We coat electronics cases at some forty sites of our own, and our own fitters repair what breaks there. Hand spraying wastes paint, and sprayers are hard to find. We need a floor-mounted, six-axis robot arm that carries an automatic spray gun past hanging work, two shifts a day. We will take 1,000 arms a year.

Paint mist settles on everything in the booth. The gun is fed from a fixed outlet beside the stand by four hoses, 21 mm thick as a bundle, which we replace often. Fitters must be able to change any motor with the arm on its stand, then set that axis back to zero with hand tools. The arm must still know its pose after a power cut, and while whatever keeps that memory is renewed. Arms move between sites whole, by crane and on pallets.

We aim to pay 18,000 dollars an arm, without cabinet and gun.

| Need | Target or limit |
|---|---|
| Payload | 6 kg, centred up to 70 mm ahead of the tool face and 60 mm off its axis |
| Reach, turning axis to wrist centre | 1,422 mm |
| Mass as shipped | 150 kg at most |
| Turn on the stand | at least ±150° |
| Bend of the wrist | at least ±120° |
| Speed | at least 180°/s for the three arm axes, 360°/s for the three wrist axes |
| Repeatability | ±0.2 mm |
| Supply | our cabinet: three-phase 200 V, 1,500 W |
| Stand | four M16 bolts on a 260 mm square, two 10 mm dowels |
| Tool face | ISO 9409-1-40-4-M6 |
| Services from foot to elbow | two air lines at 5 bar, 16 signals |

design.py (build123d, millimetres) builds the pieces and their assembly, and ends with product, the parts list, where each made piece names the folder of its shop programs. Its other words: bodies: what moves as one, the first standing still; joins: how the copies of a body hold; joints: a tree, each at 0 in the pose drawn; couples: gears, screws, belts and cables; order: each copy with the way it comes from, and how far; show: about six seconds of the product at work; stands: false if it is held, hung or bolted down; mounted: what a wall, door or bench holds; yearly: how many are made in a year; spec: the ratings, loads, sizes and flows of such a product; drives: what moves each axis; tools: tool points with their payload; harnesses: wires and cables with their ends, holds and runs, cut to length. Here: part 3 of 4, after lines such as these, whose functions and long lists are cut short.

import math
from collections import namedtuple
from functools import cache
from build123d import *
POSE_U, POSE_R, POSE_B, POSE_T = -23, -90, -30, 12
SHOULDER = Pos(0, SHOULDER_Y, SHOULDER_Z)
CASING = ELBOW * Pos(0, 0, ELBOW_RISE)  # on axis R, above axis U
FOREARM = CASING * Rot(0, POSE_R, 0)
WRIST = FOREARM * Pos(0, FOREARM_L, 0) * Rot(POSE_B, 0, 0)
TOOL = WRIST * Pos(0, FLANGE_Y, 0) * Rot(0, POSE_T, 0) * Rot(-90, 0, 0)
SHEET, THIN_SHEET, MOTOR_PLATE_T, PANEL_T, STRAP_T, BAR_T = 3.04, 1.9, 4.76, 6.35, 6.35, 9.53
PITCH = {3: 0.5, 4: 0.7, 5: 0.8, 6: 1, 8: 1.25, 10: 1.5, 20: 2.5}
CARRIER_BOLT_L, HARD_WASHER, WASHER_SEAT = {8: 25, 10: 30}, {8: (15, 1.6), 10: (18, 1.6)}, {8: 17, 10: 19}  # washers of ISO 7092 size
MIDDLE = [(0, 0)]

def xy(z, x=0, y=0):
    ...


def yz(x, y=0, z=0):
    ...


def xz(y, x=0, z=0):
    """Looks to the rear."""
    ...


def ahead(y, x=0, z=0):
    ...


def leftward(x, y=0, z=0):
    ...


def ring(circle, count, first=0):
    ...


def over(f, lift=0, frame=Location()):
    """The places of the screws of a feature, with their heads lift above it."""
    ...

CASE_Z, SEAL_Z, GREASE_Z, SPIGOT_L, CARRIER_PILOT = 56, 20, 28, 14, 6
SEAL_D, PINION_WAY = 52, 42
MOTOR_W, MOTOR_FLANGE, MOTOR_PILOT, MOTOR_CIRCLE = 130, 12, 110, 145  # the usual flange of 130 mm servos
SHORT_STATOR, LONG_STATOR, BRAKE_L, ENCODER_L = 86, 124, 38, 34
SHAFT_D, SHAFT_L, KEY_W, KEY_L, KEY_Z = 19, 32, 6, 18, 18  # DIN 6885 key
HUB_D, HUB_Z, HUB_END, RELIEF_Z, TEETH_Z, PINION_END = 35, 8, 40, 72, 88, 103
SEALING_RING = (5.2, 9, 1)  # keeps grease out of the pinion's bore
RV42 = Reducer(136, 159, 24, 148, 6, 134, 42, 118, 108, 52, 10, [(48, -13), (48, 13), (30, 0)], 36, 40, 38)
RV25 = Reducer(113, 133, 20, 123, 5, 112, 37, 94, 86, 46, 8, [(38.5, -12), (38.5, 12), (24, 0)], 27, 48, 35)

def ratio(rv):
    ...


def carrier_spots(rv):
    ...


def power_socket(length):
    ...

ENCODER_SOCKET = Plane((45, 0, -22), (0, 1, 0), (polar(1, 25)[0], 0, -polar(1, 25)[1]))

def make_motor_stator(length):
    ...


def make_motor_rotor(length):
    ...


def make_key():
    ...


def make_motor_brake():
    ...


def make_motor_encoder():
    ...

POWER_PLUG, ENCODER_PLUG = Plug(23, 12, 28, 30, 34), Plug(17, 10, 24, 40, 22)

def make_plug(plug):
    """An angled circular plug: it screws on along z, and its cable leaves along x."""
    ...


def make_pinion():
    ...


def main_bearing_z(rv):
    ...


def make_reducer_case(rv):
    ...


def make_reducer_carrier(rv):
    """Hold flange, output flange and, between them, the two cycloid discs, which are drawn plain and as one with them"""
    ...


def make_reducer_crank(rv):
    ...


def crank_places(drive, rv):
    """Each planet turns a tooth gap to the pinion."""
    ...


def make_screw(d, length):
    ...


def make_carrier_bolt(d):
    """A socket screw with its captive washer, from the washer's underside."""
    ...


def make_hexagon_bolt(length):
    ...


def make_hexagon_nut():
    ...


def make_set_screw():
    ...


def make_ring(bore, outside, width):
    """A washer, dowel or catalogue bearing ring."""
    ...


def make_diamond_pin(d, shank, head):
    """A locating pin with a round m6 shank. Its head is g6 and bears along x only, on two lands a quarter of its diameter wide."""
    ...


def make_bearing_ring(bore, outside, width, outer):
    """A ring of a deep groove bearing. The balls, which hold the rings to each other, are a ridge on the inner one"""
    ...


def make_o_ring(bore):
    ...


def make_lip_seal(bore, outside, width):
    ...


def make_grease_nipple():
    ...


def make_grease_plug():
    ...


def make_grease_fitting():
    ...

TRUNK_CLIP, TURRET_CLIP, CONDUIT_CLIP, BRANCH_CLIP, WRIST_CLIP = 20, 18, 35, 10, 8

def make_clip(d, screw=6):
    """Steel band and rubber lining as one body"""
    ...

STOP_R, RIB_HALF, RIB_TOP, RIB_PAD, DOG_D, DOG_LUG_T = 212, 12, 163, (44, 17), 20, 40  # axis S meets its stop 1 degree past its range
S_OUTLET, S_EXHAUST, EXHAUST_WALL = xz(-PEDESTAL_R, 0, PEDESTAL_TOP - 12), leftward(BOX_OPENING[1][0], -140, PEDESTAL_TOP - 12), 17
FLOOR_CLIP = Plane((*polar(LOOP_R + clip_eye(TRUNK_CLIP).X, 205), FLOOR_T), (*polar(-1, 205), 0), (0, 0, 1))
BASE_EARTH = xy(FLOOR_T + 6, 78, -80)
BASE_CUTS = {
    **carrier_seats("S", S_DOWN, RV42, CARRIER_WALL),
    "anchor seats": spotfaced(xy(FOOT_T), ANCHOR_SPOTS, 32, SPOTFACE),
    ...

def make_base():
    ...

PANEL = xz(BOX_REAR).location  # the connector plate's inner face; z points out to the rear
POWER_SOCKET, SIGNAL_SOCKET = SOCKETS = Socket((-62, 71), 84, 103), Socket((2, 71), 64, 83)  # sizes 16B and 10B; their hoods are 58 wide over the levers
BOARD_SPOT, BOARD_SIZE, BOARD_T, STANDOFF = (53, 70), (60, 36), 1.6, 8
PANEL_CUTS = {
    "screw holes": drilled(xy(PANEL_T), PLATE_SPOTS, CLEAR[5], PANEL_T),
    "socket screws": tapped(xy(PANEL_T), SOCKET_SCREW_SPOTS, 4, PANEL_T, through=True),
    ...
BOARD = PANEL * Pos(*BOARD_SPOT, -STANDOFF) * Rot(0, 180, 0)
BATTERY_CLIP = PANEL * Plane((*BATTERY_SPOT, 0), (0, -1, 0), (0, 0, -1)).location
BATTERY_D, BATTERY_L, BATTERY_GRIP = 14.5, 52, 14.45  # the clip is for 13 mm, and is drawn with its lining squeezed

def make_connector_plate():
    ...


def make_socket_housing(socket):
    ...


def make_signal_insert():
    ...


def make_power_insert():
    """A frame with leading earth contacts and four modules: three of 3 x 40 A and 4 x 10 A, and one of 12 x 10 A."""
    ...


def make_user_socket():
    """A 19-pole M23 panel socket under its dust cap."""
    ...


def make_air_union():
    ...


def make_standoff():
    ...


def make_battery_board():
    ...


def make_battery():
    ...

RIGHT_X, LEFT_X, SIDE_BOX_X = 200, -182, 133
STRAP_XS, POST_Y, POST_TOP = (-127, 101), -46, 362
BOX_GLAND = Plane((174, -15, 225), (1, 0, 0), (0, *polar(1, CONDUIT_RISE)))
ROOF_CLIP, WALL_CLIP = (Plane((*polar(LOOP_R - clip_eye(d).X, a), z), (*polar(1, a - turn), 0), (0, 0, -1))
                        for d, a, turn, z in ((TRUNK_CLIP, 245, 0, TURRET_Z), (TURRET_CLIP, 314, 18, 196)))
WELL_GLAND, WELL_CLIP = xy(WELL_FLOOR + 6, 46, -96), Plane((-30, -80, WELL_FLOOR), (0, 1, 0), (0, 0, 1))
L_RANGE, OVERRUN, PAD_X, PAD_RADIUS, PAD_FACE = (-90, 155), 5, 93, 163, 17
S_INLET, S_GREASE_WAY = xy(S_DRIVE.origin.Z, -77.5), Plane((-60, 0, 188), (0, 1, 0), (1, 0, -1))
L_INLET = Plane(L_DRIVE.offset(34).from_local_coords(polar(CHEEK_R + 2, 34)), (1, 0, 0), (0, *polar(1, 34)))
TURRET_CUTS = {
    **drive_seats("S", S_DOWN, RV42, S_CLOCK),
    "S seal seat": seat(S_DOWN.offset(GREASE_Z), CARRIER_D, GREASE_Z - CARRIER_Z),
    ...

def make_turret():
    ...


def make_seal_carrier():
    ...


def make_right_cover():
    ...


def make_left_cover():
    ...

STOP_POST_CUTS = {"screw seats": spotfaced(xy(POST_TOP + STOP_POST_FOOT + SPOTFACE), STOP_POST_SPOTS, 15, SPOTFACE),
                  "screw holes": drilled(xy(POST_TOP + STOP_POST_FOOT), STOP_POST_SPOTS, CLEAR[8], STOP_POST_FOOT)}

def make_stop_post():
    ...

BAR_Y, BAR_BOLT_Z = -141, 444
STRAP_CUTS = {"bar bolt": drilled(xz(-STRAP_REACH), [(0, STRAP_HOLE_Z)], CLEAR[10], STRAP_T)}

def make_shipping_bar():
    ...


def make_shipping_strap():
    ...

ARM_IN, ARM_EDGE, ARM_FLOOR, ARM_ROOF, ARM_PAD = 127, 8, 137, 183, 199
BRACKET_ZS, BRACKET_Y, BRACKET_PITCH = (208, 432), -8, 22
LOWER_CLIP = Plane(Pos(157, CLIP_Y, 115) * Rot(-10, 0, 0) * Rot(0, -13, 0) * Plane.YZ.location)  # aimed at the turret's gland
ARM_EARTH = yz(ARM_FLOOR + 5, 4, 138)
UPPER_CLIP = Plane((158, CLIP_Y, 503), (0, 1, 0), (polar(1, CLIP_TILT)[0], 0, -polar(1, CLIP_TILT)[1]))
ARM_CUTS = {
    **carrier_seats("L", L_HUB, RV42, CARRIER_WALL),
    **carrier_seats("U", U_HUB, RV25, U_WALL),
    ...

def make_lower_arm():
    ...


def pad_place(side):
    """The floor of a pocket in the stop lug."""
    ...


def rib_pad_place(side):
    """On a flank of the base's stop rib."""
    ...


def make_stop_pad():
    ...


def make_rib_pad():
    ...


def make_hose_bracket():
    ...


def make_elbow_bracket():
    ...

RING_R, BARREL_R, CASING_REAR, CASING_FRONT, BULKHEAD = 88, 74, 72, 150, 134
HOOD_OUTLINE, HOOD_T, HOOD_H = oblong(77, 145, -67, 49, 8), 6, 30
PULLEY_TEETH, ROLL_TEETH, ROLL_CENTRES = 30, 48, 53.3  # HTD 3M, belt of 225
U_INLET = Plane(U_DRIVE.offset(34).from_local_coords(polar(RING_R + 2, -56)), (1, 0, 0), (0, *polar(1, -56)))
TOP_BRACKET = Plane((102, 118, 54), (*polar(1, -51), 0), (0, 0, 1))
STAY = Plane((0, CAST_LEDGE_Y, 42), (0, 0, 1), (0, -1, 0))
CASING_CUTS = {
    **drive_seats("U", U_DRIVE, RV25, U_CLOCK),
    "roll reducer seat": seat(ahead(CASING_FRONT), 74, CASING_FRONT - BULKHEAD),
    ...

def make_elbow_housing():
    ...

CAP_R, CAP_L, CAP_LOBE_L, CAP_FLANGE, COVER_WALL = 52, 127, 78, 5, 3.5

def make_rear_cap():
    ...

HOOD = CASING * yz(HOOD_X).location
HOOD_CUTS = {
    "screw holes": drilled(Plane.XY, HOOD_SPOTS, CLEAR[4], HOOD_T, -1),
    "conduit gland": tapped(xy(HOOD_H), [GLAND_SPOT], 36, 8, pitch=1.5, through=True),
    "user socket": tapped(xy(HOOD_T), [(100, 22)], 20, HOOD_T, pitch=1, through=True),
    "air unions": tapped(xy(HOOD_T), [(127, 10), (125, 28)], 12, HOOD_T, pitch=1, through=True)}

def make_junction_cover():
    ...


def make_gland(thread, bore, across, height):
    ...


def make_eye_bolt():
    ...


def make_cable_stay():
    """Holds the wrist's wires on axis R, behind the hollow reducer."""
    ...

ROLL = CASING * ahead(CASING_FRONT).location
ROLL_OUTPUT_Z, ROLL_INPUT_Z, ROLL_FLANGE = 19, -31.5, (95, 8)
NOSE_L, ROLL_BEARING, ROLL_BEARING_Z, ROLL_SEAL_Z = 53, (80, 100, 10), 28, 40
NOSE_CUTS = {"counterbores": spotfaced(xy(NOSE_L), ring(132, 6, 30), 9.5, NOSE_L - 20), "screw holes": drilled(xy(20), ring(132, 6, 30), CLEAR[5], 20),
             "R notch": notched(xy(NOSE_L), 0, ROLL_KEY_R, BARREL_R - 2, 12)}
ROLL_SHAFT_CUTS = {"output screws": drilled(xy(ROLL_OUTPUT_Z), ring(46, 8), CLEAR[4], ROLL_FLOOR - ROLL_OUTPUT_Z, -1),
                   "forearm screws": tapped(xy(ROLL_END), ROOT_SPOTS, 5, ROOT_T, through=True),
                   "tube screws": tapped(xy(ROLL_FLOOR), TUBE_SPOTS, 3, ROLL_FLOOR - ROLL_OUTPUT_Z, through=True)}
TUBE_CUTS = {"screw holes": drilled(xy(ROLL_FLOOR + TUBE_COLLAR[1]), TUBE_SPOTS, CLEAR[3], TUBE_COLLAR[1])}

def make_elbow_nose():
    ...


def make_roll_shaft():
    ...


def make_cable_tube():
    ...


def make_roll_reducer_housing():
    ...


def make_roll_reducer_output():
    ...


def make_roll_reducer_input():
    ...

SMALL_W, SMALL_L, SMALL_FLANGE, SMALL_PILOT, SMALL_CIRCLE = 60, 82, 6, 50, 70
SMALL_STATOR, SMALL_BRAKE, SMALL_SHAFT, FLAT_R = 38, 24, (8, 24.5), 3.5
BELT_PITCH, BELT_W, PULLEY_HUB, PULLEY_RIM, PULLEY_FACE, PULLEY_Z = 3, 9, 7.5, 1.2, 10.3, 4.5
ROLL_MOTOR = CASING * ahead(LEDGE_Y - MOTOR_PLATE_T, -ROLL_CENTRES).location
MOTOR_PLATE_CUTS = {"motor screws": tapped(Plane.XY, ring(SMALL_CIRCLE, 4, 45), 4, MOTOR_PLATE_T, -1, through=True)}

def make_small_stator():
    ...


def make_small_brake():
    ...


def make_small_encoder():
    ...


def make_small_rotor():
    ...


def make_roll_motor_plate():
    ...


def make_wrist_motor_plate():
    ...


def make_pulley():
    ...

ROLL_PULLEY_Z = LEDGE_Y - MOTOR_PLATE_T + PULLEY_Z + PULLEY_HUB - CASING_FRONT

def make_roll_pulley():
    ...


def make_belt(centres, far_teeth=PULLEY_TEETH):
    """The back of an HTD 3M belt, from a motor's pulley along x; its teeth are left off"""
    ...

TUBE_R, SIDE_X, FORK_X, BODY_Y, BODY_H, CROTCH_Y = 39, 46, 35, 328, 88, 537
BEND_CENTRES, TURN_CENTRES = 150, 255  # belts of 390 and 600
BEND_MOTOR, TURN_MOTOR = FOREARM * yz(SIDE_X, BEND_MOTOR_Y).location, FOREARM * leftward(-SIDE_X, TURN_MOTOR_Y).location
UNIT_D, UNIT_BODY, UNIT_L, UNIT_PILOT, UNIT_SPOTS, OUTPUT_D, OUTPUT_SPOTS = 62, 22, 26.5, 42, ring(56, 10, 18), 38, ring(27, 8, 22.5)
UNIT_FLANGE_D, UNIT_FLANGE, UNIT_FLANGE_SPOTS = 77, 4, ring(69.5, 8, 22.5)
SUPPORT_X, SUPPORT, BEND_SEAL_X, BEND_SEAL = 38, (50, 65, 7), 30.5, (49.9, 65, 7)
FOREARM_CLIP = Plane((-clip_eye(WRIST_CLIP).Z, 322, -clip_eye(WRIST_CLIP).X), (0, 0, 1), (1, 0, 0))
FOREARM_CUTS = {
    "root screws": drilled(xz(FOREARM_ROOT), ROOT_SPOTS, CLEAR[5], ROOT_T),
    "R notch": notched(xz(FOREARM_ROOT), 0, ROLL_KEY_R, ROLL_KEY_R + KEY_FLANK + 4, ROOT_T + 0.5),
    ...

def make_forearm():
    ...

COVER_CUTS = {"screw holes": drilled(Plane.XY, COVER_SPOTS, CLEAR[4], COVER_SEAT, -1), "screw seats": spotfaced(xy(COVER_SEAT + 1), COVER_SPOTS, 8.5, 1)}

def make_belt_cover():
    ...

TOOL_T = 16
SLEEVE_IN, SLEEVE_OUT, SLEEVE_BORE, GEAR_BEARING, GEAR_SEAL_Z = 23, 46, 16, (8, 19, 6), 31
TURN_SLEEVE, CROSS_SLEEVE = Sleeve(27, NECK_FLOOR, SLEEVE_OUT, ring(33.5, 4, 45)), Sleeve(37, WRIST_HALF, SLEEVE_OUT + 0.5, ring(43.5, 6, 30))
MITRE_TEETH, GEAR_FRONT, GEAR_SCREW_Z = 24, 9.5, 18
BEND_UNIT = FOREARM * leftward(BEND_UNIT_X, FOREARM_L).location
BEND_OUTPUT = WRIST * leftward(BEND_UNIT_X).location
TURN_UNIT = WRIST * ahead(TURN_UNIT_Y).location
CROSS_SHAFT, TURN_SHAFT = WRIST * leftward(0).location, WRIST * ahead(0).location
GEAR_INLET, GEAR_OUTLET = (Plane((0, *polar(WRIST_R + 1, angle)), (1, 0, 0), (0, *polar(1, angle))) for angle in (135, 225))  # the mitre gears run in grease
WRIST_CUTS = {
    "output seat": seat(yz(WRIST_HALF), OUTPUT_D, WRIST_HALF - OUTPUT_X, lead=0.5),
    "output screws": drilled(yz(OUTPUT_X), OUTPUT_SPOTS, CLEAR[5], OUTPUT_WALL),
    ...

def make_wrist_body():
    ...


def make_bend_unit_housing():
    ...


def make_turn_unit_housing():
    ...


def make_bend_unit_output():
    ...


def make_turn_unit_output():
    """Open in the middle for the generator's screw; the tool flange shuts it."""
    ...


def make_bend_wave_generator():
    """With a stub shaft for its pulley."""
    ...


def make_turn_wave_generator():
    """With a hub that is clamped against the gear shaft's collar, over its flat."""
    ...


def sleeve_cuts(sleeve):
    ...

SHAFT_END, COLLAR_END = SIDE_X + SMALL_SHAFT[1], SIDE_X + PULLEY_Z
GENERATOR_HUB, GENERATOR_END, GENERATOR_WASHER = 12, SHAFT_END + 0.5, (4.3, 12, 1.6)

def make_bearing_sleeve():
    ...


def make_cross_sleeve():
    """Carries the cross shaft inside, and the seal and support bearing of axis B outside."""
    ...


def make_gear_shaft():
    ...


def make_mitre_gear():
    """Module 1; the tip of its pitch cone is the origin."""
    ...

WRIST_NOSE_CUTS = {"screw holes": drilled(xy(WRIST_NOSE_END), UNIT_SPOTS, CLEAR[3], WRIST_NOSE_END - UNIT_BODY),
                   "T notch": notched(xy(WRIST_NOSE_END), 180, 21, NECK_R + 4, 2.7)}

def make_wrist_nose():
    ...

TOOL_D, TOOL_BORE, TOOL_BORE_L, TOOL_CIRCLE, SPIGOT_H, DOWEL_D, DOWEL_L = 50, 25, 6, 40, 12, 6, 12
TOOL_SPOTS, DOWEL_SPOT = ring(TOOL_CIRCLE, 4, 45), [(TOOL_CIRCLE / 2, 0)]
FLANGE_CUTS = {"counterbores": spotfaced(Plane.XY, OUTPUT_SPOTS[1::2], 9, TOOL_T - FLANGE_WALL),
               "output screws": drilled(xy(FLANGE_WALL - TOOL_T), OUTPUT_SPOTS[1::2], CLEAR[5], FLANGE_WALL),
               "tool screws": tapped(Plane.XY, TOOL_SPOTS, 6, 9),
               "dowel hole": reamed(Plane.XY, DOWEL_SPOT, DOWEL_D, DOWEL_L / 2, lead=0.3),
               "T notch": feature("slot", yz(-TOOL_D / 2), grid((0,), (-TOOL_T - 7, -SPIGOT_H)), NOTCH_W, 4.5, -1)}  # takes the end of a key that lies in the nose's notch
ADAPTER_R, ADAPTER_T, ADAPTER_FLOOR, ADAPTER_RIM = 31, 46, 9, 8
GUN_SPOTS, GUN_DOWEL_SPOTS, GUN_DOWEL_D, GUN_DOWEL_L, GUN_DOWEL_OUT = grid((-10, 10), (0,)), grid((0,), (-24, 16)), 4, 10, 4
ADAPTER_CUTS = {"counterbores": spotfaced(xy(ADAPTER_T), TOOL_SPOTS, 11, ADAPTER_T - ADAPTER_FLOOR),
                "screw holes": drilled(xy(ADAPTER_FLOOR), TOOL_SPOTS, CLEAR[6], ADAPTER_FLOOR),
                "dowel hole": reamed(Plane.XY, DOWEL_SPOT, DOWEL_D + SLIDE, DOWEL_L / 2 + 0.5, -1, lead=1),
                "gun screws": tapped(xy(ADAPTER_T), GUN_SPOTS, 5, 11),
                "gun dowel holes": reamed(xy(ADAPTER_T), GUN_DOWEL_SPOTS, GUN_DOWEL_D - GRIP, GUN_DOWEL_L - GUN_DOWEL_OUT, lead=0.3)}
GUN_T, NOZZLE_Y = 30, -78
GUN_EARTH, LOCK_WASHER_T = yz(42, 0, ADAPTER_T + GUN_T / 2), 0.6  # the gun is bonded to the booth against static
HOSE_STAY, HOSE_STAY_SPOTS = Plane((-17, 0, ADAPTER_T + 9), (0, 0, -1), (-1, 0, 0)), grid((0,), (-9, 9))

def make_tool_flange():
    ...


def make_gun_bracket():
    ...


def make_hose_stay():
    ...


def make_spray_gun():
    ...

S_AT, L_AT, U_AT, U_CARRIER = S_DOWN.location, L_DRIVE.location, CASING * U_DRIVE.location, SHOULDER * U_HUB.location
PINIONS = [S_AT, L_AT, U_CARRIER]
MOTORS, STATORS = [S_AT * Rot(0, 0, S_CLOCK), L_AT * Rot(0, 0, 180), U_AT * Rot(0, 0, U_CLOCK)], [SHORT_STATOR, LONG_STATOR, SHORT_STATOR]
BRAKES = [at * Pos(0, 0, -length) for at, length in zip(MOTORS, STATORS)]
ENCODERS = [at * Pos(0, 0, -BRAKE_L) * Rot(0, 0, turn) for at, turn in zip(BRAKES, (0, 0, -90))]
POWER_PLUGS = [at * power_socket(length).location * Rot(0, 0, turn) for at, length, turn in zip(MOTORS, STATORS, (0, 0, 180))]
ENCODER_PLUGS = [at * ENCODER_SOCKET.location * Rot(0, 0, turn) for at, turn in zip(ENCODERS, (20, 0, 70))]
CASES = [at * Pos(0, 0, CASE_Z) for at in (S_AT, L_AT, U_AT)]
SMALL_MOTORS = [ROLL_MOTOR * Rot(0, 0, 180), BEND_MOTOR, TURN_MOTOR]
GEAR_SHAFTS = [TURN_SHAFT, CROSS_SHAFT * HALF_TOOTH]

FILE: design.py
PULLEYS = [*[at * Pos(0, 0, PULLEY_Z) for at in SMALL_MOTORS], BEND_MOTOR * Pos(BEND_CENTRES, 0, PULLEY_Z), GEAR_SHAFTS[1] * Pos(0, 0, COLLAR_END)]
GEAR_BEARINGS = [at * Pos(0, 0, z) for at in GEAR_SHAFTS for z in (SLEEVE_IN, SLEEVE_OUT - GEAR_BEARING[2])]
COVERS = [FOREARM * yz(SIDE_X).location, FOREARM * leftward(-SIDE_X).location]
STRAPS = [Pos(x, POST_Y, POST_TOP) for x in STRAP_XS]
HOSE_BRACKETS = [*[SHOULDER * yz(ARM_PAD, BRACKET_Y, z).location for z in BRACKET_ZS], CASING * TOP_BRACKET.location]
TRUNK_CLIPS = [FLOOR_CLIP.location, ROOF_CLIP.location]
CONDUIT_CLIPS = [SHOULDER * LOWER_CLIP.location, SHOULDER * UPPER_CLIP.location]
CLIPS = [*TRUNK_CLIPS, *CONDUIT_CLIPS, WELL_CLIP.location, FOREARM * FOREARM_CLIP.location, WALL_CLIP.location]
USER_SOCKETS = over(PANEL_CUTS["user socket"], 0, PANEL) + over(HOOD_CUTS["user socket"], 0, HOOD)
AIR_UNIONS = over(PANEL_CUTS["air unions"], 0, PANEL) + over(HOOD_CUTS["air unions"], 0, HOOD)
EARTHS = [*over(PANEL_CUTS["earth screws"], 0, PANEL), TOOL * GUN_EARTH.location, BASE_EARTH.location, SHOULDER * ARM_EARTH.location]
CONDUIT_GLANDS = [*over(HOOD_CUTS["conduit gland"], 0, HOOD), BOX_GLAND.location]
GREASE_FITTINGS = [S_OUTLET.location, S_EXHAUST.location]
GREASE_INLETS = [S_INLET.location, L_INLET.location, CASING * U_INLET.location, WRIST * GEAR_INLET.location]
GUN_STAY = TOOL * HOSE_STAY.location
ON_FLAT, ON_ROUND = yz(FLAT_R + 5).location, ahead(SMALL_SHAFT[0] / 2 + 5).location

if __name__ == "__main__":
    pinion, key, brake, encoder = make_pinion(), make_key(), make_motor_brake(), make_motor_encoder()

    short_stator, short_rotor = make_motor_stator(SHORT_STATOR), make_motor_rotor(SHORT_STATOR)
    power_plug, encoder_plug, pinion_seal = make_plug(POWER_PLUG), make_plug(ENCODER_PLUG), make_lip_seal(HUB_D, SEAL_D, 7)
    case42, carrier42, crank42, crank25 = make_reducer_case(RV42), make_reducer_carrier(RV42), make_reducer_crank(RV42), make_reducer_crank(RV25)
    bearing42, bearing25 = (make_ring(rv.race, rv.carrier + 6, 10) for rv in (RV42, RV25))
    nipple, grease_plug, union, user_socket = make_grease_nipple(), make_grease_plug(), make_air_union(), make_user_socket()
    standoff, fitting, main_bolt, elbow_bolt = make_standoff(), make_grease_fitting(), make_carrier_bolt(RV42.bolt), make_carrier_bolt(RV25.bolt)
    small_stator, small_rotor, small_brake, small_encoder = make_small_stator(), make_small_rotor(), make_small_brake(), make_small_encoder()
    pulley, set_screw, wrist_plate, belt_cover = make_pulley(), make_set_screw(), make_wrist_motor_plate(), make_belt_cover()
    gear_shaft, mitre_gear, conduit_gland = make_gear_shaft(), make_mitre_gear(), make_gland(36, CONDUIT_CLIP, 42, 12)
    strap, hose_bracket, washer, nut = make_shipping_strap(), make_hose_bracket(), make_ring(10.5, 20, 2), make_hexagon_nut()
    trunk_clip, conduit_clip, lock_washer = make_clip(TRUNK_CLIP), make_clip(CONDUIT_CLIP), make_ring(5.3, 10, LOCK_WASHER_T)

    def screws(d, length, f, lift=0, *frames):
        return [at * make_screw(d, length) for frame in frames or [Location()] for at in over(f, lift, frame)]

    def from_behind(f):
        """The same through holes, entered from their far end."""
        return f._replace(points=[p - f.way * f.depth for p in f.points], way=-f.way)

    assembly = Compound(children=[
        Location() * make_base(),  # Base-1
        PANEL * make_connector_plate(),  # Connector plate-1
        *screws(5, 16, BASE_CUTS["plate screws"], PANEL_T),  # Connector plate screw
        PANEL * Pos(*POWER_SOCKET.spot, PANEL_T) * make_socket_housing(POWER_SOCKET),  # Power socket housing-1
        PANEL * Pos(*POWER_SOCKET.spot, PANEL_T) * make_power_insert(),  # Power socket insert-1
        PANEL * Pos(*SIGNAL_SOCKET.spot, PANEL_T) * make_socket_housing(SIGNAL_SOCKET),  # Socket housing-1
        PANEL * Pos(*SIGNAL_SOCKET.spot, PANEL_T) * make_signal_insert(),  # Socket insert-1
        *screws(4, 10, PANEL_CUTS["socket screws"], 4, PANEL),  # Socket screw
        *[at * user_socket for at in USER_SOCKETS],  # User socket
        *[at * union for at in AIR_UNIONS],  # Air union
        *[at * lock_washer for at in EARTHS],  # Earth lock washer
        *[at * Pos(0, 0, LOCK_WASHER_T + 1) * make_screw(5, 8) for at in EARTHS],  # Earth screw
        *[at * standoff for at in over(PANEL_CUTS["standoffs"], 0, PANEL)],  # Standoff
        BOARD * make_battery_board(),  # Battery board-1
        *screws(3, 6, PANEL_CUTS["standoffs"], STANDOFF + BOARD_T, PANEL),  # Board screw
        BATTERY_CLIP * make_battery(),  # Battery-1
        BATTERY_CLIP * make_clip(BATTERY_GRIP, 5),  # Battery clip-1
        *screws(5, 8, PANEL_CUTS["battery clip"], 2, PANEL),  # Battery clip screw
        Location() * make_turret(),  # Turret-1
        S_AT * make_seal_carrier(),  # Seal carrier-1
        yz(RIGHT_X).location * make_right_cover(),  # Right cover-1
        yz(LEFT_X - SHEET).location * make_left_cover(),  # Left cover-1
        *screws(6, 12, TURRET_CUTS["right cover screws"], SHEET),  # Side cover screw
        *screws(6, 12, TURRET_CUTS["left cover screws"], SHEET),  # Side cover screw
        *screws(DOG_D, DOG_LUG_T, TURRET_CUTS["stop dog"]),  # Stop screw
        *[rib_pad_place(side) * make_rib_pad() for side in (1, -1)],  # Rib pad
        *[at * strap for at in STRAPS],  # Shipping strap
        *screws(10, 25, TURRET_CUTS["strap bolts"], STRAP_T),  # Strap screw
        Location() * make_stop_post(),  # Stop post-1
        *screws(8, 30, STOP_POST_CUTS["screw holes"]),  # Post screw
        xz(BAR_Y).location * make_shipping_bar(),  # Shipping bar-1
        *[over(STRAP_CUTS["bar bolt"], BAR_T, at)[0] * washer for at in STRAPS],  # Bar washer
        *[over(STRAP_CUTS["bar bolt"], BAR_T + 2, at)[0] * make_hexagon_bolt(30) for at in STRAPS],  # Bar bolt
        *[over(from_behind(STRAP_CUTS["bar bolt"]), 0, at)[0] * nut for at in STRAPS],  # Bar nut
        *[at * short_stator for at in MOTORS[::2]],  # Main motor stator
        *[at * short_rotor for at in PINIONS[::2]],  # Main motor rotor
        *[at * brake for at in BRAKES[::2]],  # Main motor brake
        *[at * encoder for at in ENCODERS[::2]],  # Main motor encoder
        MOTORS[1] * make_motor_stator(LONG_STATOR),  # Shoulder motor stator-1
        PINIONS[1] * make_motor_rotor(LONG_STATOR),  # Shoulder motor rotor-1
        BRAKES[1] * brake,  # Shoulder motor brake-1
        ENCODERS[1] * encoder,  # Shoulder motor encoder-1
        *[at * Pos(*spot, -MOTOR_FLANGE) * Rot(180, 0, 0) * make_screw(8, 30) for at in MOTORS for spot in ring(MOTOR_CIRCLE, 4, 45)],  # Motor screw
        *[at * power_plug for at in POWER_PLUGS],  # Power plug
        *[at * encoder_plug for at in ENCODER_PLUGS],  # Encoder plug
        *[at * key for at in PINIONS],  # Key
        *[at * pinion for at in PINIONS],  # Pinion
        *[at * Pos(0, 0, PINION_END) * make_ring(*SEALING_RING) for at in PINIONS],  # Pinion sealing ring
        *[at * Pos(0, 0, PINION_END + SEALING_RING[2]) * make_screw(5, 80) for at in PINIONS],  # Pinion screw
        *[at * Pos(0, 0, SEAL_Z) * pinion_seal for at in PINIONS],  # Pinion seal
        *[at * case42 for at in CASES[:2]],  # Main reducer case
        *[at * carrier42 for at in CASES[:2]],  # Main reducer carrier
        *[at * Pos(0, 0, z) * bearing42 for at in CASES[:2] for z in main_bearing_z(RV42)],  # Main reducer bearing
        *[at * crank42 for drive in (S_AT, L_AT) for at in crank_places(drive, RV42)],  # Main reducer planet
        *[at * Pos(0, 0, -7) * make_o_ring(RV42.spigot - 3) for at in CASES[:2]],  # Main case O-ring
        *[at * Pos(0, 0, RV42.face - 2.9) * make_o_ring(RV42.carrier - 3) for at in CASES[:2]],  # Main carrier O-ring
        *screws(6, 35, TURRET_CUTS["S case screws"], RV42.flange_t),  # Main case screw
        *screws(6, 35, TURRET_CUTS["L case screws"], RV42.flange_t),  # Main case screw
        *[at * main_bolt for at in over(BASE_CUTS["S carrier bolts"]) + over(ARM_CUTS["L carrier bolts"], 0, SHOULDER)],  # Main carrier bolt
        SHOULDER * make_lower_arm(),  # Lower arm-1
        *[SHOULDER * pad_place(side) * make_stop_pad() for side in (1, -1)],  # Stop pad
        CASES[2] * make_reducer_case(RV25),  # Elbow reducer case-1
        U_CARRIER * Pos(0, 0, CASE_Z) * make_reducer_carrier(RV25),  # Elbow reducer carrier-1
        *[CASES[2] * Pos(0, 0, z) * bearing25 for z in main_bearing_z(RV25)],  # Elbow reducer bearing
        *[at * crank25 for at in crank_places(U_CARRIER, RV25)],  # Elbow reducer planet
        CASES[2] * Pos(0, 0, -7) * make_o_ring(RV25.spigot - 3),  # Elbow case O-ring-1
        CASES[2] * Pos(0, 0, RV25.face - 2.9) * make_o_ring(RV25.carrier - 3),  # Elbow carrier O-ring-1
        *screws(5, 30, CASING_CUTS["U case screws"], RV25.flange_t, CASING),  # Elbow case screw
        *[at * elbow_bolt for at in over(ARM_CUTS["U carrier bolts"], 0, SHOULDER)],  # Elbow carrier bolt
        *[at * nipple for at in GREASE_INLETS],  # Grease nipple
        *[at * fitting for at in GREASE_FITTINGS],  # Grease fitting
        over(BASE_CUTS["grease exhaust"])[0] * grease_plug,  # Grease plug-1
        *[over(ARM_CUTS[f"{axis} grease outlet"], 0, SHOULDER)[0] * grease_plug for axis in "LU"],  # Grease plug
        WRIST * GEAR_OUTLET.location * grease_plug,  # Grease plug-4
        CASING * make_elbow_housing(),  # Elbow housing-1
        CASING * xz(CASING_REAR).location * make_rear_cap(),  # Rear cap-1
        *screws(4, 12, CASING_CUTS["cap screws"], CAP_FLANGE, CASING),  # Cap screw
        HOOD * make_junction_cover(),  # Junction cover-1
        *screws(4, 16, CASING_CUTS["hood screws"], HOOD_T, CASING),  # Junction cover screw
        *[at * conduit_gland for at in CONDUIT_GLANDS],  # Conduit gland
        WELL_GLAND.location * make_gland(20, BRANCH_CLIP, 24, 14),  # Well gland-1
        over(CASING_CUTS["cable gland"], 0, CASING)[0] * make_gland(16, 7.5, 19, 12),  # Cable gland-1
        over(CASING_CUTS["eye bolt"], 0, CASING)[0] * make_eye_bolt(),  # Eye bolt-1
        CASING * STAY.location * make_cable_stay(),  # Cable stay-1
        *screws(4, 10, CASING_CUTS["stay screws"], THIN_SHEET, CASING),  # Stay screw
        ROLL * make_roll_reducer_housing(),  # Roll reducer housing-1
        ROLL * make_roll_reducer_output(),  # Roll reducer output-1
        ROLL * make_roll_reducer_input(),  # Roll reducer wave generator-1
        *screws(3, 16, CASING_CUTS["roll reducer screws"], ROLL_FLANGE[1], CASING),  # Roll reducer screw
        ROLL * make_roll_pulley(),  # Roll pulley-1
        *[ROLL * Pos(*spot, ROLL_PULLEY_Z) * Rot(180, 0, 0) * make_screw(3, 20) for spot in ring(27.5, 6)],  # Roll pulley screw
        ROLL * make_elbow_nose(),  # Elbow nose-1
        *screws(5, 30, NOSE_CUTS["screw holes"], 0, ROLL),  # Elbow nose screw
        ROLL * Pos(0, 0, ROLL_BEARING_Z) * make_ring(87.1, *ROLL_BEARING[1:]),  # Roll bearing outer ring-1
        ROLL * Pos(0, 0, ROLL_BEARING_Z) * make_ring(ROLL_BEARING[0], 87, ROLL_BEARING[2]),  # Roll bearing inner ring-1
        ROLL * Pos(0, 0, ROLL_SEAL_Z + 12) * Rot(180, 0, 0) * make_lip_seal(90, 110, 12),  # Roll seal-1
        ROLL * make_roll_shaft(),  # Roll shaft-1
        *screws(4, 16, from_behind(ROLL_SHAFT_CUTS["output screws"]), 0, ROLL),  # Roll shaft screw
        ROLL * make_cable_tube(),  # Cable tube-1
        *screws(3, 10, TUBE_CUTS["screw holes"], 0, ROLL),  # Cable tube screw
        *[at * small_stator for at in SMALL_MOTORS],  # Wrist motor stator
        *[at * small_rotor for at in SMALL_MOTORS],  # Wrist motor rotor
        *[at * small_brake for at in SMALL_MOTORS],  # Wrist motor brake
        *[at * small_encoder for at in SMALL_MOTORS],  # Wrist motor encoder
        *screws(4, 10, MOTOR_PLATE_CUTS["motor screws"], SMALL_FLANGE, *SMALL_MOTORS),  # Wrist motor screw
        ROLL_MOTOR * make_roll_motor_plate(),  # Roll motor plate-1
        *[at * wrist_plate for at in SMALL_MOTORS[1:]],  # Wrist motor plate
        *screws(4, 12, CASING_CUTS["motor plate screws"], MOTOR_PLATE_T, CASING),  # Motor plate screw
        *screws(4, 12, FOREARM_CUTS["bend plate screws"], MOTOR_PLATE_T, FOREARM),  # Motor plate screw
        *screws(4, 12, FOREARM_CUTS["turn plate screws"], MOTOR_PLATE_T, FOREARM),  # Motor plate screw
        *[at * pulley for at in PULLEYS],  # Pulley
        *[at * Pos(0, 0, PULLEY_HUB / 2) * ON_FLAT * set_screw for at in PULLEYS],  # Pulley set screw
        *[at * Pos(0, 0, PULLEY_HUB / 2) * ON_ROUND * set_screw for at in PULLEYS],  # Second set screw
        ROLL_MOTOR * make_belt(ROLL_CENTRES, ROLL_TEETH),  # Roll belt-1
        BEND_MOTOR * make_belt(BEND_CENTRES),  # Bend belt-1
        TURN_MOTOR * make_belt(TURN_CENTRES),  # Turn belt-1
        FOREARM * make_forearm(),  # Forearm-1
        *screws(5, 20, from_behind(FOREARM_CUTS["root screws"]), 0, FOREARM),  # Forearm screw
        *[at * belt_cover for at in COVERS],  # Belt cover
        *screws(4, 12, from_behind(COVER_CUTS["screw holes"]), 0, *COVERS),  # Belt cover screw
        *screws(6, 8, FOREARM_CUTS["equipment holes"], 0, FOREARM),  # Blanking screw
        BEND_UNIT * make_bend_unit_housing(),  # Bend reducer housing-1
        BEND_OUTPUT * make_bend_unit_output(),  # Bend reducer output-1
        BEND_UNIT * make_bend_wave_generator(),  # Bend reducer wave generator-1
        *screws(3, 12, FOREARM_CUTS["bend unit screws"], UNIT_FLANGE, FOREARM),  # Bend reducer screw
        WRIST * make_wrist_body(),  # Wrist body-1
        *screws(5, 12, from_behind(WRIST_CUTS["output screws"]), 0, WRIST),  # Output screw
        CROSS_SHAFT * Pos(0, 0, SUPPORT_X) * make_bearing_ring(*SUPPORT, outer=True),  # Support bearing outer ring-1
        CROSS_SHAFT * Pos(0, 0, SUPPORT_X) * make_bearing_ring(*SUPPORT, outer=False),  # Support bearing inner ring-1
        CROSS_SHAFT * Pos(0, 0, BEND_SEAL_X) * make_lip_seal(*BEND_SEAL),  # Bend seal-1
        TURN_SHAFT * make_bearing_sleeve(),  # Bearing sleeve-1
        *screws(3, 20, sleeve_cuts(TURN_SLEEVE)["screw holes"], 0, TURN_SHAFT),  # Sleeve screw
        CROSS_SHAFT * make_cross_sleeve(),  # Cross sleeve-1
        *screws(3, 30, sleeve_cuts(CROSS_SLEEVE)["screw holes"], 0, CROSS_SHAFT),  # Cross sleeve screw
        CROSS_SHAFT * Pos(0, 0, GEAR_SEAL_Z + 7) * Rot(180, 0, 0) * make_lip_seal(GEAR_BEARING[0], SLEEVE_BORE, 7),  # Gear seal-1
        *[at * make_ring(11.6, *GEAR_BEARING[1:]) for at in GEAR_BEARINGS],  # Gear bearing outer ring
        *[at * make_ring(GEAR_BEARING[0], 11.5, GEAR_BEARING[2]) for at in GEAR_BEARINGS],  # Gear bearing inner ring
        *[at * gear_shaft for at in GEAR_SHAFTS],  # Gear shaft
        *[at * mitre_gear for at in GEAR_SHAFTS],  # Mitre gear
        *[at * Pos(0, 0, GEAR_SCREW_Z) * ON_FLAT * set_screw for at in GEAR_SHAFTS],  # Gear set screw
        TURN_UNIT * make_turn_unit_housing(),  # Turn reducer housing-1
        TOOL * Pos(0, 0, -TOOL_T - UNIT_L) * make_turn_unit_output(),  # Turn reducer output-1
        TURN_UNIT * make_turn_wave_generator(),  # Turn reducer wave generator-1
        TURN_SHAFT * Pos(0, 0, GENERATOR_END) * make_ring(*GENERATOR_WASHER),  # Generator washer-1
        TURN_SHAFT * Pos(0, 0, GENERATOR_END + GENERATOR_WASHER[2]) * make_screw(4, 10),  # Generator screw-1
        TURN_UNIT * make_wrist_nose(),  # Wrist nose-1
        *screws(3, 30, WRIST_NOSE_CUTS["screw holes"], 0, TURN_UNIT),  # Wrist nose screw
        TOOL * make_tool_flange(),  # Tool flange-1
        *screws(5, 12, FLANGE_CUTS["output screws"], 0, TOOL),  # Output screw
        TOOL * Pos(*DOWEL_SPOT[0]) * Rot(0, 0, 90) * make_diamond_pin(DOWEL_D, DOWEL_L / 2, DOWEL_L / 2),  # Dowel-1
        TOOL * make_gun_bracket(),  # Gun bracket-1
        *screws(6, 16, ADAPTER_CUTS["screw holes"], 0, TOOL),  # Gun bracket screw
        TOOL * Pos(*GUN_DOWEL_SPOTS[0], ADAPTER_T + GUN_DOWEL_OUT - GUN_DOWEL_L) * make_ring(0, GUN_DOWEL_D, GUN_DOWEL_L),  # Gun dowel-1
        TOOL * Pos(*GUN_DOWEL_SPOTS[1], ADAPTER_T) * make_diamond_pin(GUN_DOWEL_D, GUN_DOWEL_L - GUN_DOWEL_OUT, GUN_DOWEL_OUT),  # Gun diamond pin-1
        TOOL * make_spray_gun(),  # Spray gun-1
        GUN_STAY * make_hose_stay(),  # Hose stay-1
        *[GUN_STAY * Pos(*spot, SHEET) * make_screw(5, 10) for spot in HOSE_STAY_SPOTS],  # Hose stay screw
        *screws(5, 35, ADAPTER_CUTS["gun screws"], GUN_T - 4, TOOL),  # Gun screw
        *[at * hose_bracket for at in HOSE_BRACKETS[:2]],  # Hose bracket
        HOSE_BRACKETS[2] * make_elbow_bracket(),  # Elbow bracket-1
        *screws(5, 12, ARM_CUTS["bracket screws"], SHEET, SHOULDER),  # Hose bracket screw
        *screws(5, 12, CASING_CUTS["bracket screws"], SHEET, CASING),  # Hose bracket screw
        *[at * trunk_clip for at in TRUNK_CLIPS],  # Trunk clip
        *[at * conduit_clip for at in CONDUIT_CLIPS],  # Conduit clip
        CLIPS[4] * make_clip(BRANCH_CLIP),  # Branch clip-1
        CLIPS[5] * make_clip(WRIST_CLIP),  # Forearm clip-1
        CLIPS[6] * make_clip(TURRET_CLIP),  # Turret clip-1
        *[at * Pos(0, 0, 2) * make_screw(6, 12) for at in CLIPS],  # Clip screw
    ])


# ================================================================ the product
def n(name, first=1, last=None):
    return [f"{name}-{k}" for k in range(first, (last or first) + 1)]


def one(*names, k=1):
    return [f"{name}-{k}" for name in names]


def point(frame, *local):
    return [round(v, 3) for v in (frame * Pos(*local)).position]


def way(frame, *local):
    return [round(v, 6) for v in ((frame * Pos(*local)).position - frame.position).normalized()]


def made(name, material, finish):
    return {name: {"folder": name.lower().replace(" ", "_"), "material": material, "finish": finish}}


def bought(what, material, finish, grams, *threads):
    return {"bought": what, "material": material, "finish": finish, "grams": grams, **({"threads": sum(threads, [])} if threads else {})}


def thread(plane, spots, d, length, pitch=0, male=False):
    return [{"male": male, "d": d, "pitch": pitch or PITCH[d], "from": point(plane.location, u, v, 0), "to": point(plane.location, u, v, length)} for u, v in spots]


def servo(name, what, length, stator_grams, rotor_grams):
    return {f"{name} stator": bought(what, "electrical steel and copper", "black paint", stator_grams, thread(power_socket(length), MIDDLE, 23, 12, 1, True)),
            f"{name} rotor": bought(what, "steel", "bright steel", rotor_grams, thread(xy(SHAFT_L), MIDDLE, 5, -14)),
            f"{name} brake": bought(what, "steel", "black paint", 1900),
            f"{name} encoder": bought(what, "aluminium", "black paint", 300, thread(ENCODER_SOCKET, MIDDLE, 17, 10, 1, True))}


def cycloidal(name, what, rv, grams):
    return {f"{name} case": bought(what, "alloy steel", "blackened steel", grams[0]),
            f"{name} carrier": bought(what, "alloy steel", "grey steel", grams[1], thread(xy(rv.face), carrier_spots(rv), rv.bolt, -16)),
            f"{name} bearing": bought(what, "bearing steel", "ground steel", grams[2]),
            f"{name} planet": bought(what, "alloy steel", "bright steel", grams[3])}


def wrist_unit(name, what, grams):
    return {f"{name} housing": bought(what, "alloy steel", "grey steel", grams),
            f"{name} output": bought(what, "bearing steel", "bright steel", 110, thread(xy(UNIT_L), OUTPUT_SPOTS, 5, -8)),
            f"{name} wave generator": bought(what, "bearing steel", "bright steel", 60)}


# The foundry delivers the five aluminium links solution-treated and aged to T6. The socket screws of the drives are of class 12.9.
BLUE, YELLOW, CAST_ALU = "#2323a0 paint", "#c3d232 paint", "aluminium A356"
SMALL_SERVO = "flat AC servo motor, 60 frame, 200 V 100 W, 0.32 N m, 6000 rpm, with 24 V brake and absolute encoder"
HOLLOW_UNIT = "strain wave reducer, sealed hollow-shaft unit with 95 mm flange, 50 to 1, 25 N m"  # the faces and threads of size 20
MODULAR_SOCKET = "heavy-duty modular bulkhead connector, size 16B, 9 contacts 690 V 40 A, 24 contacts 250 V 10 A, leading earth"
SCREW_SIZES = {
    "Connector plate screw": "M5x16", "Socket screw": "M4x10", "Earth screw": "M5x8", "Board screw": "M3x6", "Battery clip screw": "M5x8",
    "Side cover screw": "M6x12", "Strap screw": "M10x25", "Motor screw": "M8x30", "Pinion screw": "M5x80", "Main case screw": "M6x35",
    "Elbow case screw": "M5x30", "Cap screw": "M4x12", "Junction cover screw": "M4x16",
    "Stay screw": "M4x10", "Roll reducer screw": "M3x16", "Roll pulley screw": "M3x20", "Elbow nose screw": "M5x30", "Roll shaft screw": "M4x16",
    "Wrist motor screw": "M4x10", "Motor plate screw": "M4x12", "Forearm screw": "M5x20", "Belt cover screw": "M4x12", "Blanking screw": "M6x8",
    "Bend reducer screw": "M3x12", "Output screw": "M5x12", "Sleeve screw": "M3x20", "Wrist nose screw": "M3x30", "Gun bracket screw": "M6x16",
    "Gun screw": "M5x35", "Hose bracket screw": "M5x12", "Clip screw": "M6x12", "Stop screw": "M20x40", "Post screw": "M8x30", "Cable tube screw": "M3x10",
    "Cross sleeve screw": "M3x30", "Hose stay screw": "M5x10", "Generator screw": "M4x10"}
PAINTED_SCREWS = ("Side cover screw", "Cap screw", "Junction cover screw", "Elbow nose screw", "Forearm screw", "Belt cover screw", "Blanking screw")

PIECES = {
    **made("Base", "cast iron", BLUE),
    **made("Connector plate", "mild steel S235", BLUE),
    **made("Battery board", "FR4", "green"),
    **made("Turret", CAST_ALU, BLUE),
    **made("Seal carrier", "aluminium 6061-T6", "aluminium"),
    **made("Right cover", "mild steel S235", BLUE),
    **made("Left cover", "mild steel S235", BLUE),
    **made("Shipping strap", "mild steel S235", BLUE),
    **made("Shipping bar", "mild steel S235", YELLOW),
    **made("Pinion", "case-hardening steel 16MnCr5", "ground steel"),
    **made("Lower arm", CAST_ALU, BLUE),
    **made("Stop pad", "rubber NBR", "#56606a rubber"),
    **made("Rib pad", "rubber NBR", "#56606a rubber"),
    **made("Stop post", "ductile iron", BLUE),
    **made("Elbow housing", CAST_ALU, BLUE),
    **made("Rear cap", CAST_ALU, BLUE),
    **made("Junction cover", CAST_ALU, BLUE),
    **made("Cable stay", "steel DC01", "zinc steel"),
    **made("Elbow nose", "aluminium 6061-T6", BLUE),
    **made("Roll shaft", "steel C45", "blackened steel"),
    **made("Cable tube", "acetal (POM)", "white plastic"),
    **made("Roll motor plate", "mild steel S235", "zinc steel"),
    **made("Wrist motor plate", "mild steel S235", "zinc steel"),
    **made("Forearm", CAST_ALU, BLUE),
    **made("Belt cover", CAST_ALU, BLUE),
    **made("Wrist body", CAST_ALU, BLUE),
    **made("Bearing sleeve", "steel C45", "blackened steel"),
    **made("Cross sleeve", "steel C45", "blackened steel"),
    **made("Gear shaft", "alloy steel 42CrMo4", "bright steel"),
    **made("Wrist nose", "aluminium 6061-T6", BLUE),
    **made("Tool flange", "steel C45", "zinc steel"),
    **made("Gun bracket", "aluminium 6061-T6", "anodised aluminium"),
    **made("Hose bracket", "structural steel S355", "zinc steel"),
    **made("Hose stay", "structural steel S355", "zinc steel"),
    **made("Elbow bracket", "structural steel S355", "zinc steel"),
    **servo("Main motor", "AC servo motor, 130 frame, 200 V 800 W, 4.3 N m, 5000 rpm, with 24 V brake and absolute encoder", SHORT_STATOR, 3600, 1500),
    **servo("Shoulder motor", "AC servo motor, 130 frame, 200 V 1300 W, 7 N m, 5000 rpm, with 24 V brake and absolute encoder", LONG_STATOR, 5000, 2300),
    **cycloidal("Main reducer", "cycloidal reducer, size 42, 121 to 1, 412 N m, with main bearings and output seal", RV42, (1950, 3400, 190, 190)),

    **cycloidal("Elbow reducer", "cycloidal reducer, size 25, 109 to 1, 245 N m, with main bearings and output seal", RV25, (1400, 1700, 140, 140)),
    "Wrist motor stator": bought(SMALL_SERVO, "electrical steel and copper", "black paint", 370),
    "Wrist motor rotor": bought(SMALL_SERVO, "steel", "bright steel", 150),
    "Wrist motor brake": bought(SMALL_SERVO, "steel", "black paint", 220),
    "Wrist motor encoder": bought(SMALL_SERVO, "plastic", "dark grey plastic", 60),
    "Roll reducer housing": bought(HOLLOW_UNIT, "alloy steel", "grey steel", 938),
    "Roll reducer output": bought(HOLLOW_UNIT, "bearing steel", "bright steel", 276, thread(xy(ROLL_OUTPUT_Z), ring(46, 8), 4, -6)),
    "Roll reducer wave generator": bought(HOLLOW_UNIT, "alloy steel", "bright steel", 120, thread(xy(ROLL_INPUT_Z), ring(27.5, 6), 3, 4.5)),
    **wrist_unit("Bend reducer", "strain wave reducer, flat sealed unit 17 with flange and input shaft, 80 to 1, 15 N m", 340),
    **wrist_unit("Turn reducer", "strain wave reducer, flat sealed unit 17, 50 to 1, 11 N m", 290),
    "Pulley": bought("timing pulley HTD 3M, 30 teeth, 9 mm belt, bore 8", "aluminium 6061", "aluminium", 24,
                     *(thread(plane(4, 0, PULLEY_HUB / 2), MIDDLE, 4, 6) for plane in (yz, ahead))),
    "Roll pulley": bought("timing pulley HTD 3M, 48 teeth, 9 mm belt, bore 21, for six screws", "aluminium 6061", "aluminium", 45),
    **{name: {**bought(f"timing belt round-tooth 3 mm, 9 wide, endless, {length} long, {length // 3} teeth", "rubber", "black rubber", length / 50), "flexible": True}
       for name, length in (("Roll belt", 225), ("Bend belt", 390), ("Turn belt", 600))},
    "Mitre gear": bought("mitre bevel gear, module 1, 24 teeth, bore 8, hardened", "alloy steel", "blackened steel", 24, thread(yz(4, 0, GEAR_SCREW_Z), MIDDLE, 4, 5)),
    **{f"Gear bearing {part} ring": {"bought": "BEARING 698"} for part in ("outer", "inner")},  # shielded, C3
    **{f"Roll bearing {part} ring": bought("thin section bearing 80 x 100 x 10, radial, 15 kN", "bearing steel", "ground steel", 75) for part in ("outer", "inner")},
    **{f"Support bearing {part} ring": bought("thin section bearing 50 x 65 x 7, radial, sealed both sides, 6.6 kN", "bearing steel", "ground steel", 26) for part in ("outer", "inner")},
    "Pinion seal": bought("rotary shaft seal 35 x 52 x 7, type A, nbr", "rubber", "black rubber", 18),
    "Roll seal": bought("rotary shaft seal 90 x 110 x 12, type A, nbr", "rubber", "black rubber", 70),
    "Bend seal": bought("rotary shaft seal 50 x 65 x 7, type AS with dust lip, fkm", "rubber", "black rubber", 20),
    "Gear seal": bought("rotary shaft seal 8 x 16 x 7, type A, nbr", "rubber", "black rubber", 2),
    **{f"{name} O-ring": {"bought": f"ORING {bore - 3}x2"} for name, bore in (
        ("Main case", RV42.spigot), ("Main carrier", RV42.carrier), ("Elbow case", RV25.spigot), ("Elbow carrier", RV25.carrier))},
    "Key": bought("parallel key DIN6885 A 6 x 6 x 18, steel C45", "steel C45", "bright steel", 5),
    "Grease nipple": bought("cone grease nipple M6, 16 long, hexagon 7", "zinc steel", "zinc steel", 3, thread(Plane.XY, MIDDLE, 6, -5.5, male=True)),
    "Grease plug": bought("taper screw plug DIN906 M10x1, steel, hexagon socket 5", "mild steel S235", "zinc steel", 4, thread(Plane.XY, MIDDLE, 10, -8, 1, True)),
    "Grease fitting": bought("straight push-in fitting M10x1 taper, 8 mm tube", "brass", "nickel", 14, thread(Plane.XY, MIDDLE, 10, -7, 1, True)),
    **{f"{name} carrier bolt": bought(f"socket head screw M{d}x{CARRIER_BOLT_L[d]}, class 12.9, with captive hardened washer", "alloy steel", BLUE, grams,
                                      thread(Plane.XY, MIDDLE, d, HARD_WASHER[d][1] - CARRIER_BOLT_L[d], male=True))
       for name, d, grams in (("Main", RV42.bolt, 32), ("Elbow", RV25.bolt, 18))},
    "Generator washer": bought("thick washer DIN7349 4.3 x 12 x 1.6, hardened", "alloy steel", "blackened steel", 1.2),
    "Pinion sealing ring": bought("copper sealing washer 5.2 x 9 x 1, for M5", "copper", "copper", 0.4),
    "Eye bolt": bought("eye bolt DIN580 M10, 230 kg, steel C15E, zinc-plated", "forged steel C15E", "zinc steel", 100, thread(Plane.XY, MIDDLE, 10, -17, male=True)),
    "Power socket housing": bought(MODULAR_SOCKET, "aluminium", "grey paint", 135),
    "Power socket insert": bought(MODULAR_SOCKET, "PC", "light grey plastic", 130),
    "Socket housing": bought("heavy-duty bulkhead connector, size 10B, 42 crimp contacts, 250 V 10 A", "aluminium", "grey paint", 110),
    "Socket insert": bought("heavy-duty bulkhead connector, size 10B, 42 crimp contacts, 250 V 10 A", "PC", "light grey plastic", 70),
    "User socket": bought("M23 panel socket, 19 poles, with dust cap", "zinc", "black plastic", 50, thread(Plane.XY, MIDDLE, 20, -10, 1, True)),
    "Air union": bought("push-in bulkhead union M12x1, 6 mm tube, 10 bar", "brass", "nickel", 18, thread(Plane.XY, MIDDLE, 12, -14, 1, True)),
    "Power plug": bought("angled M23 power plug, 6 poles, 630 V 28 A", "zinc", "black paint", 120, thread(Plane.XY, MIDDLE, 23, 12, 1)),
    "Encoder plug": bought("angled M17 signal plug, 8 poles, screened", "zinc", "dark grey paint", 80, thread(Plane.XY, MIDDLE, 17, 10, 1)),
    "Conduit gland": bought("swivelling conduit gland M36x1.5 for a tube 35 across", "PA6", "black plastic", 15, thread(Plane.XY, MIDDLE, 36, -8, 1.5, True)),
    "Cable gland": bought("low cable gland M16x1.5, 5 to 8 mm", "PA6", "black plastic", 5, thread(Plane.XY, MIDDLE, 16, -8, 1.5, True)),
    "Well gland": bought("low cable gland M20x1.5, 8 to 13 mm, with fkm seals", "PA6", "black plastic", 8, thread(Plane.XY, MIDDLE, 20, -8, 1.5, True)),
    "Battery": bought("lithium battery ER6, 3.6 V 2 Ah, not rechargeable, with leads", "steel", "purple plastic", 20),
    **{name: bought(f"cushioned steel loop clip for {d} mm, one screw", "zinc steel", "zinc steel", d * 0.6 + 4) for name, d in (
        ("Trunk clip", TRUNK_CLIP), ("Turret clip", TURRET_CLIP), ("Conduit clip", CONDUIT_CLIP),
        ("Branch clip", BRANCH_CLIP), ("Forearm clip", WRIST_CLIP))},
    "Battery clip": bought("cushioned steel loop clip for 13 mm, one screw", "zinc steel", "zinc steel", 12),
    "Spray gun": bought("automatic air spray gun, 1.0 mm nozzle, air-piloted needle", "stainless steel 304", "stainless steel", 520,
                        thread(GUN_EARTH, MIDDLE, 5, -9), thread(HOSE_STAY, HOSE_STAY_SPOTS, 5, -8)),
    "Earth lock washer": bought("serrated lock washer DIN6798 A 5.3", "spring steel", "zinc steel", 0.3),
    "Standoff": bought("hexagon standoff M3 x 8, male and female, brass", "brass", "brass", 2, thread(Plane.XY, MIDDLE, 3, -4, male=True), thread(xy(STANDOFF), MIDDLE, 3, -6)),
    "Bar bolt": {"bought": "ISO4017 M10x30", "finish": "zinc steel"},
    "Bar nut": {"bought": "ISO4032 M10"},
    "Bar washer": {"bought": "ISO7089 M10"},
    "Dowel": bought(f"diamond locating pin {DOWEL_D} x {DOWEL_L}, shank m6, head g6, hardened", "alloy steel", "bright steel", 2),
    "Gun diamond pin": bought(f"diamond locating pin {GUN_DOWEL_D} x {GUN_DOWEL_L}, shank m6, head g6, hardened", "alloy steel", "bright steel", 1),
    "Gun dowel": {"bought": f"ISO2338 {GUN_DOWEL_D}x{GUN_DOWEL_L}"},
    "Pulley set screw": {"bought": "ISO4026 M4x5"},
    "Second set screw": {"bought": "ISO4026 M4x5"},
    "Gear set screw": {"bought": "ISO4026 M4x5"},
    **{name: {"bought": f"ISO4762 {size}", **({"finish": BLUE} if name in PAINTED_SCREWS else {})} for name, size in SCREW_SIZES.items()}}

BIG_MOTORS = [("Main motor", 1), ("Shoulder motor", 1), ("Main motor", 2)]
TIE_BRACKETS = ["Hose bracket-1", "Hose bracket-2", "Elbow bracket-1"]
PULLEY_SET = ("Pulley", "Pulley set screw", "Second set screw")
PLANETS = [n("Main reducer planet", 1, 3), n("Main reducer planet", 4, 6), n("Elbow reducer planet", 1, 3)]
REDUCER_OUTPUTS = ["Main reducer bearing-2", "Main reducer carrier-2", "Elbow reducer bearing-2"]


def motor_case(name, k):
    return one(f"{name} stator", f"{name} brake", f"{name} encoder", k=k)


def big_motor(k):
    return motor_case(*BIG_MOTORS[k - 1]) + n("Motor screw", 4 * k - 3, 4 * k) + one("Power plug", "Encoder plug", "Pinion seal", k=k)


def small_motor(k):
    return motor_case("Wrist motor", k) + n("Wrist motor screw", 4 * k - 3, 4 * k) + n("Motor plate screw", 4 * k - 3, 4 * k)


def gear_train(k):
    return one("Gear shaft", "Mitre gear", "Gear set screw", k=k) + n("Gear bearing inner ring", 2 * k - 1, 2 * k)


BODIES = {
    "base": ["Base-1"],
    "turret": one("Turret", "Seal carrier", "Right cover", "Left cover", "Stop screw", "Stop post", "Shipping bar", "Well gland", "Branch clip", "Turret clip")
    + n("Conduit gland", 2) + n("Post screw", 1, 2) + n("Strap screw", 1, 2) + n("Side cover screw", 1, 12)
    + n("Shipping strap", 1, 2) + n("Bar nut", 1, 2) + n("Bar washer", 1, 2) + n("Bar bolt", 1, 2) + big_motor(1) + big_motor(2)
    + n("Main reducer case", 1, 2) + n("Main reducer bearing", 1, 4) + n("Main case O-ring", 1, 2) + n("Main case screw", 1, 32)
    + n("Grease nipple", 1, 2) + n("Trunk clip", 2) + n("Clip screw", 2) + n("Clip screw", 5) + n("Clip screw", 7),
    "lower arm": one("Lower arm", "Elbow reducer carrier", "Elbow carrier O-ring") + one("Main reducer carrier", "Main carrier O-ring", k=2)
    + n("Main carrier bolt", 10, 18) + n("Elbow carrier bolt", 1, 9) + n("Stop pad", 1, 2) + n("Grease plug", 2, 3)
    + n("Hose bracket", 1, 2) + n("Hose bracket screw", 1, 4) + n("Conduit clip", 1, 2) + n("Clip screw", 3, 4) + one("Earth lock washer", "Earth screw", k=5),
    "elbow": one("Elbow housing", "Elbow reducer case", "Elbow case O-ring", "Rear cap", "Junction cover", "Conduit gland", "Cable gland", "Eye bolt", "Cable stay",
                 "Roll reducer housing", "Elbow nose", "Roll bearing outer ring", "Roll seal", "Roll motor plate", "Roll belt")
    + big_motor(3) + small_motor(1) + n("Elbow reducer bearing", 1, 2) + n("Elbow case screw", 1, 16) + n("Cap screw", 1, 6)
    + n("Junction cover screw", 1, 4) + n("Stay screw", 1, 2) + n("Roll reducer screw", 1, 12) + n("Elbow nose screw", 1, 6)
    + n("Grease nipple", 3) + n("Elbow bracket") + n("Hose bracket screw", 5, 6) + n("User socket", 2) + n("Air union", 3, 4),
    "forearm": one("Forearm", "Roll reducer output", "Roll shaft", "Roll bearing inner ring", "Cable tube", "Bend belt", "Turn belt", "Bend reducer housing",
                   "Support bearing outer ring", "Bend seal", "Forearm clip")
    + small_motor(2) + small_motor(3) + n("Wrist motor plate", 1, 2) + n("Roll shaft screw", 1, 8) + n("Forearm screw", 1, 8) + n("Belt cover", 1, 2)
    + n("Belt cover screw", 1, 12) + n("Blanking screw", 1, 2) + n("Bend reducer screw", 1, 8) + n("Clip screw", 6) + n("Cable tube screw", 1, 2),
    "wrist": one("Wrist body", "Bend reducer output", "Support bearing inner ring", "Turn reducer housing", "Wrist nose", "Bearing sleeve", "Cross sleeve", "Gear seal")
    + n("Output screw", 1, 8) + n("Sleeve screw", 1, 4) + n("Cross sleeve screw", 1, 6) + n("Gear bearing outer ring", 1, 4) + n("Wrist nose screw", 1, 10)
    + one("Grease nipple", "Grease plug", k=4),
    "flange": one("Tool flange", "Turn reducer output", "Dowel", "Gun bracket", "Spray gun", "Hose stay") + n("Output screw", 9, 12) + n("Gun bracket screw", 1, 4)
    + n("Gun screw", 1, 2) + one("Gun dowel", "Gun diamond pin") + n("Hose stay screw", 1, 2) + one("Earth lock washer", "Earth screw", k=3),
    **{f"{axis} rotor": [f"{name} rotor-{copy}", *one("Pinion", "Key", "Pinion sealing ring", "Pinion screw", k=k)]
       for k, (axis, (name, copy)) in enumerate(zip("SLU", BIG_MOTORS), 1)},
    **{f"{axis} planet {k}": [planet] for axis, planets in zip("SLU", PLANETS) for k, planet in enumerate(planets, 1)},
    **{f"{axis} rotor": one("Wrist motor rotor", *PULLEY_SET, k=k) for k, axis in enumerate("RBT", 1)},
    "R input": one("Roll reducer wave generator", "Roll pulley") + n("Roll pulley screw", 1, 6),
    "B input": one("Bend reducer wave generator") + one(*PULLEY_SET, k=4),
    "T input": one("Turn reducer wave generator", "Generator washer", "Generator screw") + gear_train(1),
    "T cross shaft": gear_train(2) + one(*PULLEY_SET, k=5)}


def hinge(name, on, moves, frame, axis=(0, 0, 1), limits=None, pose=0):
    return {"name": name, "type": "hinge", "on": on, "moves": moves, "at": point(frame, 0, 0, 0), "axis": way(frame, *axis),
            **({"range": [v - pose for v in limits]} if limits else {})}


JOINTS = [
    hinge("S", "base", "turret", CASES[0], (0, 0, -1), (-170, 170)),
    hinge("L", "turret", "lower arm", CASES[1], (0, 0, -1), L_RANGE),
    hinge("U", "lower arm", "elbow", CASES[2], (0, 0, 1), (-85, 160), POSE_U),
    hinge("R", "elbow", "forearm", ROLL * Pos(0, 0, ROLL_OUTPUT_Z), (0, 0, 1), (-180, 180), POSE_R),
    hinge("B", "forearm", "wrist", WRIST, (1, 0, 0), (-135, 135), POSE_B),
    hinge("T", "wrist", "flange", TOOL * Pos(0, 0, -TOOL_T), (0, 0, 1), (-360, 360), POSE_T),
    *[hinge(f"{axis} rotor", on, f"{axis} rotor", at) for axis, on, at in zip("SLURBT", ("turret", "turret", "elbow", "elbow", "forearm", "forearm"), PINIONS + SMALL_MOTORS)],
    *[hinge(f"{axis} planet {k}", on, f"{axis} planet {k}", at)
      for axis, on, drive, rv in zip("SLU", ("base", "lower arm", "lower arm"), PINIONS, (RV42, RV42, RV25)) for k, at in enumerate(crank_places(drive, rv), 1)],
    hinge("R input", "elbow", "R input", ROLL),
    hinge("B input", "forearm", "B input", PULLEYS[3]),
    hinge("T input", "wrist", "T input", GEAR_BEARINGS[0]),
    # Its belt comes from the forearm, so motor T also turns one degree for each degree of B; the couples leave that share out
    hinge("T cross shaft", "wrist", "T cross shaft", GEAR_BEARINGS[2])]


def reducer_couples(axis, rv, planets, output, k, sense):
    """The cranks turn once for each pin of the case; sense is the carrier's turn against the case for a positive move."""
    return [*[{"follows": f"{axis} planet {i}", "drive": axis, "ratio": -sense * rv.pins, "between": [planet, output], "unit": True}
              for i, planet in enumerate(planets, 1)],
            {"follows": f"{axis} rotor", "drive": f"{axis} planet 1", "ratio": -ratio(rv) / rv.pins, "between": [f"Pinion-{k}", planets[0]]}]


COUPLES = [
    *[c for k, (axis, rv, sense) in enumerate(zip("SLU", (RV42, RV42, RV25), (1, -1, -1))) for c in reducer_couples(axis, rv, PLANETS[k], REDUCER_OUTPUTS[k], k + 1, sense)],
    {"follows": "R input", "drive": "R", "ratio": -50, "between": one("Roll reducer wave generator", "Roll reducer output"), "unit": True},
    {"follows": "R rotor", "drive": "R input", "between": ["Pulley-1", "Roll pulley-1"], "belt": "Roll belt-1"},
    {"follows": "B input", "drive": "B", "ratio": -80, "between": one("Bend reducer wave generator", "Bend reducer output"), "unit": True},
    {"follows": "B rotor", "drive": "B input", "between": ["Pulley-2", "Pulley-4"], "belt": "Bend belt-1"},
    {"follows": "T input", "drive": "T", "ratio": -50, "between": one("Turn reducer wave generator", "Turn reducer output"), "unit": True},
    {"follows": "T cross shaft", "drive": "T input", "ratio": -1, "between": ["Mitre gear-2", "Mitre gear-1"]},
    {"follows": "T rotor", "drive": "T cross shaft", "between": ["Pulley-3", "Pulley-5"], "belt": "Turn belt-1"}]

# Rated torque is the lower of motor x ratio x 0.72 and the reducer's rating; peak is the reducer's, or three times the motor's.
DRIVES = [{"joint": axis, "by": one(f"{name} stator", f"{name} rotor", k=k), "rated": rated, "peak": peak, "speed": speed, "brake": True, **more}
          for axis, (name, k), rated, peak, speed, more in (
              ("S", BIG_MOTORS[0], 370, 1029, 220, {}), ("L", BIG_MOTORS[1], 412, 1029, 200, {}), ("U", BIG_MOTORS[2], 245, 612, 220, {}),
              ("R", ("Wrist motor", 1), 18, 54, 410, {}), ("B", ("Wrist motor", 2), 15, 29, 410, {}), ("T", ("Wrist motor", 3), 11, 23, 610, {"with": "B"}))]

UP, DOWN, ALONG_X, AGAINST_X, ALONG_Y = (0, 0, 1), (0, 0, -1), (1, 0, 0), (-1, 0, 0), (0, 1, 0)
HERE = Location()


def put(copies, frame=HERE, side=UP, travel=40):
    return {"put": copies if isinstance(copies, list) else [copies], "from": way(frame, *side), "travel": travel}


def group(name, first, *steps):
    return {"group": name, "steps": [{"put": first if isinstance(first, list) else [first]}, *steps]}
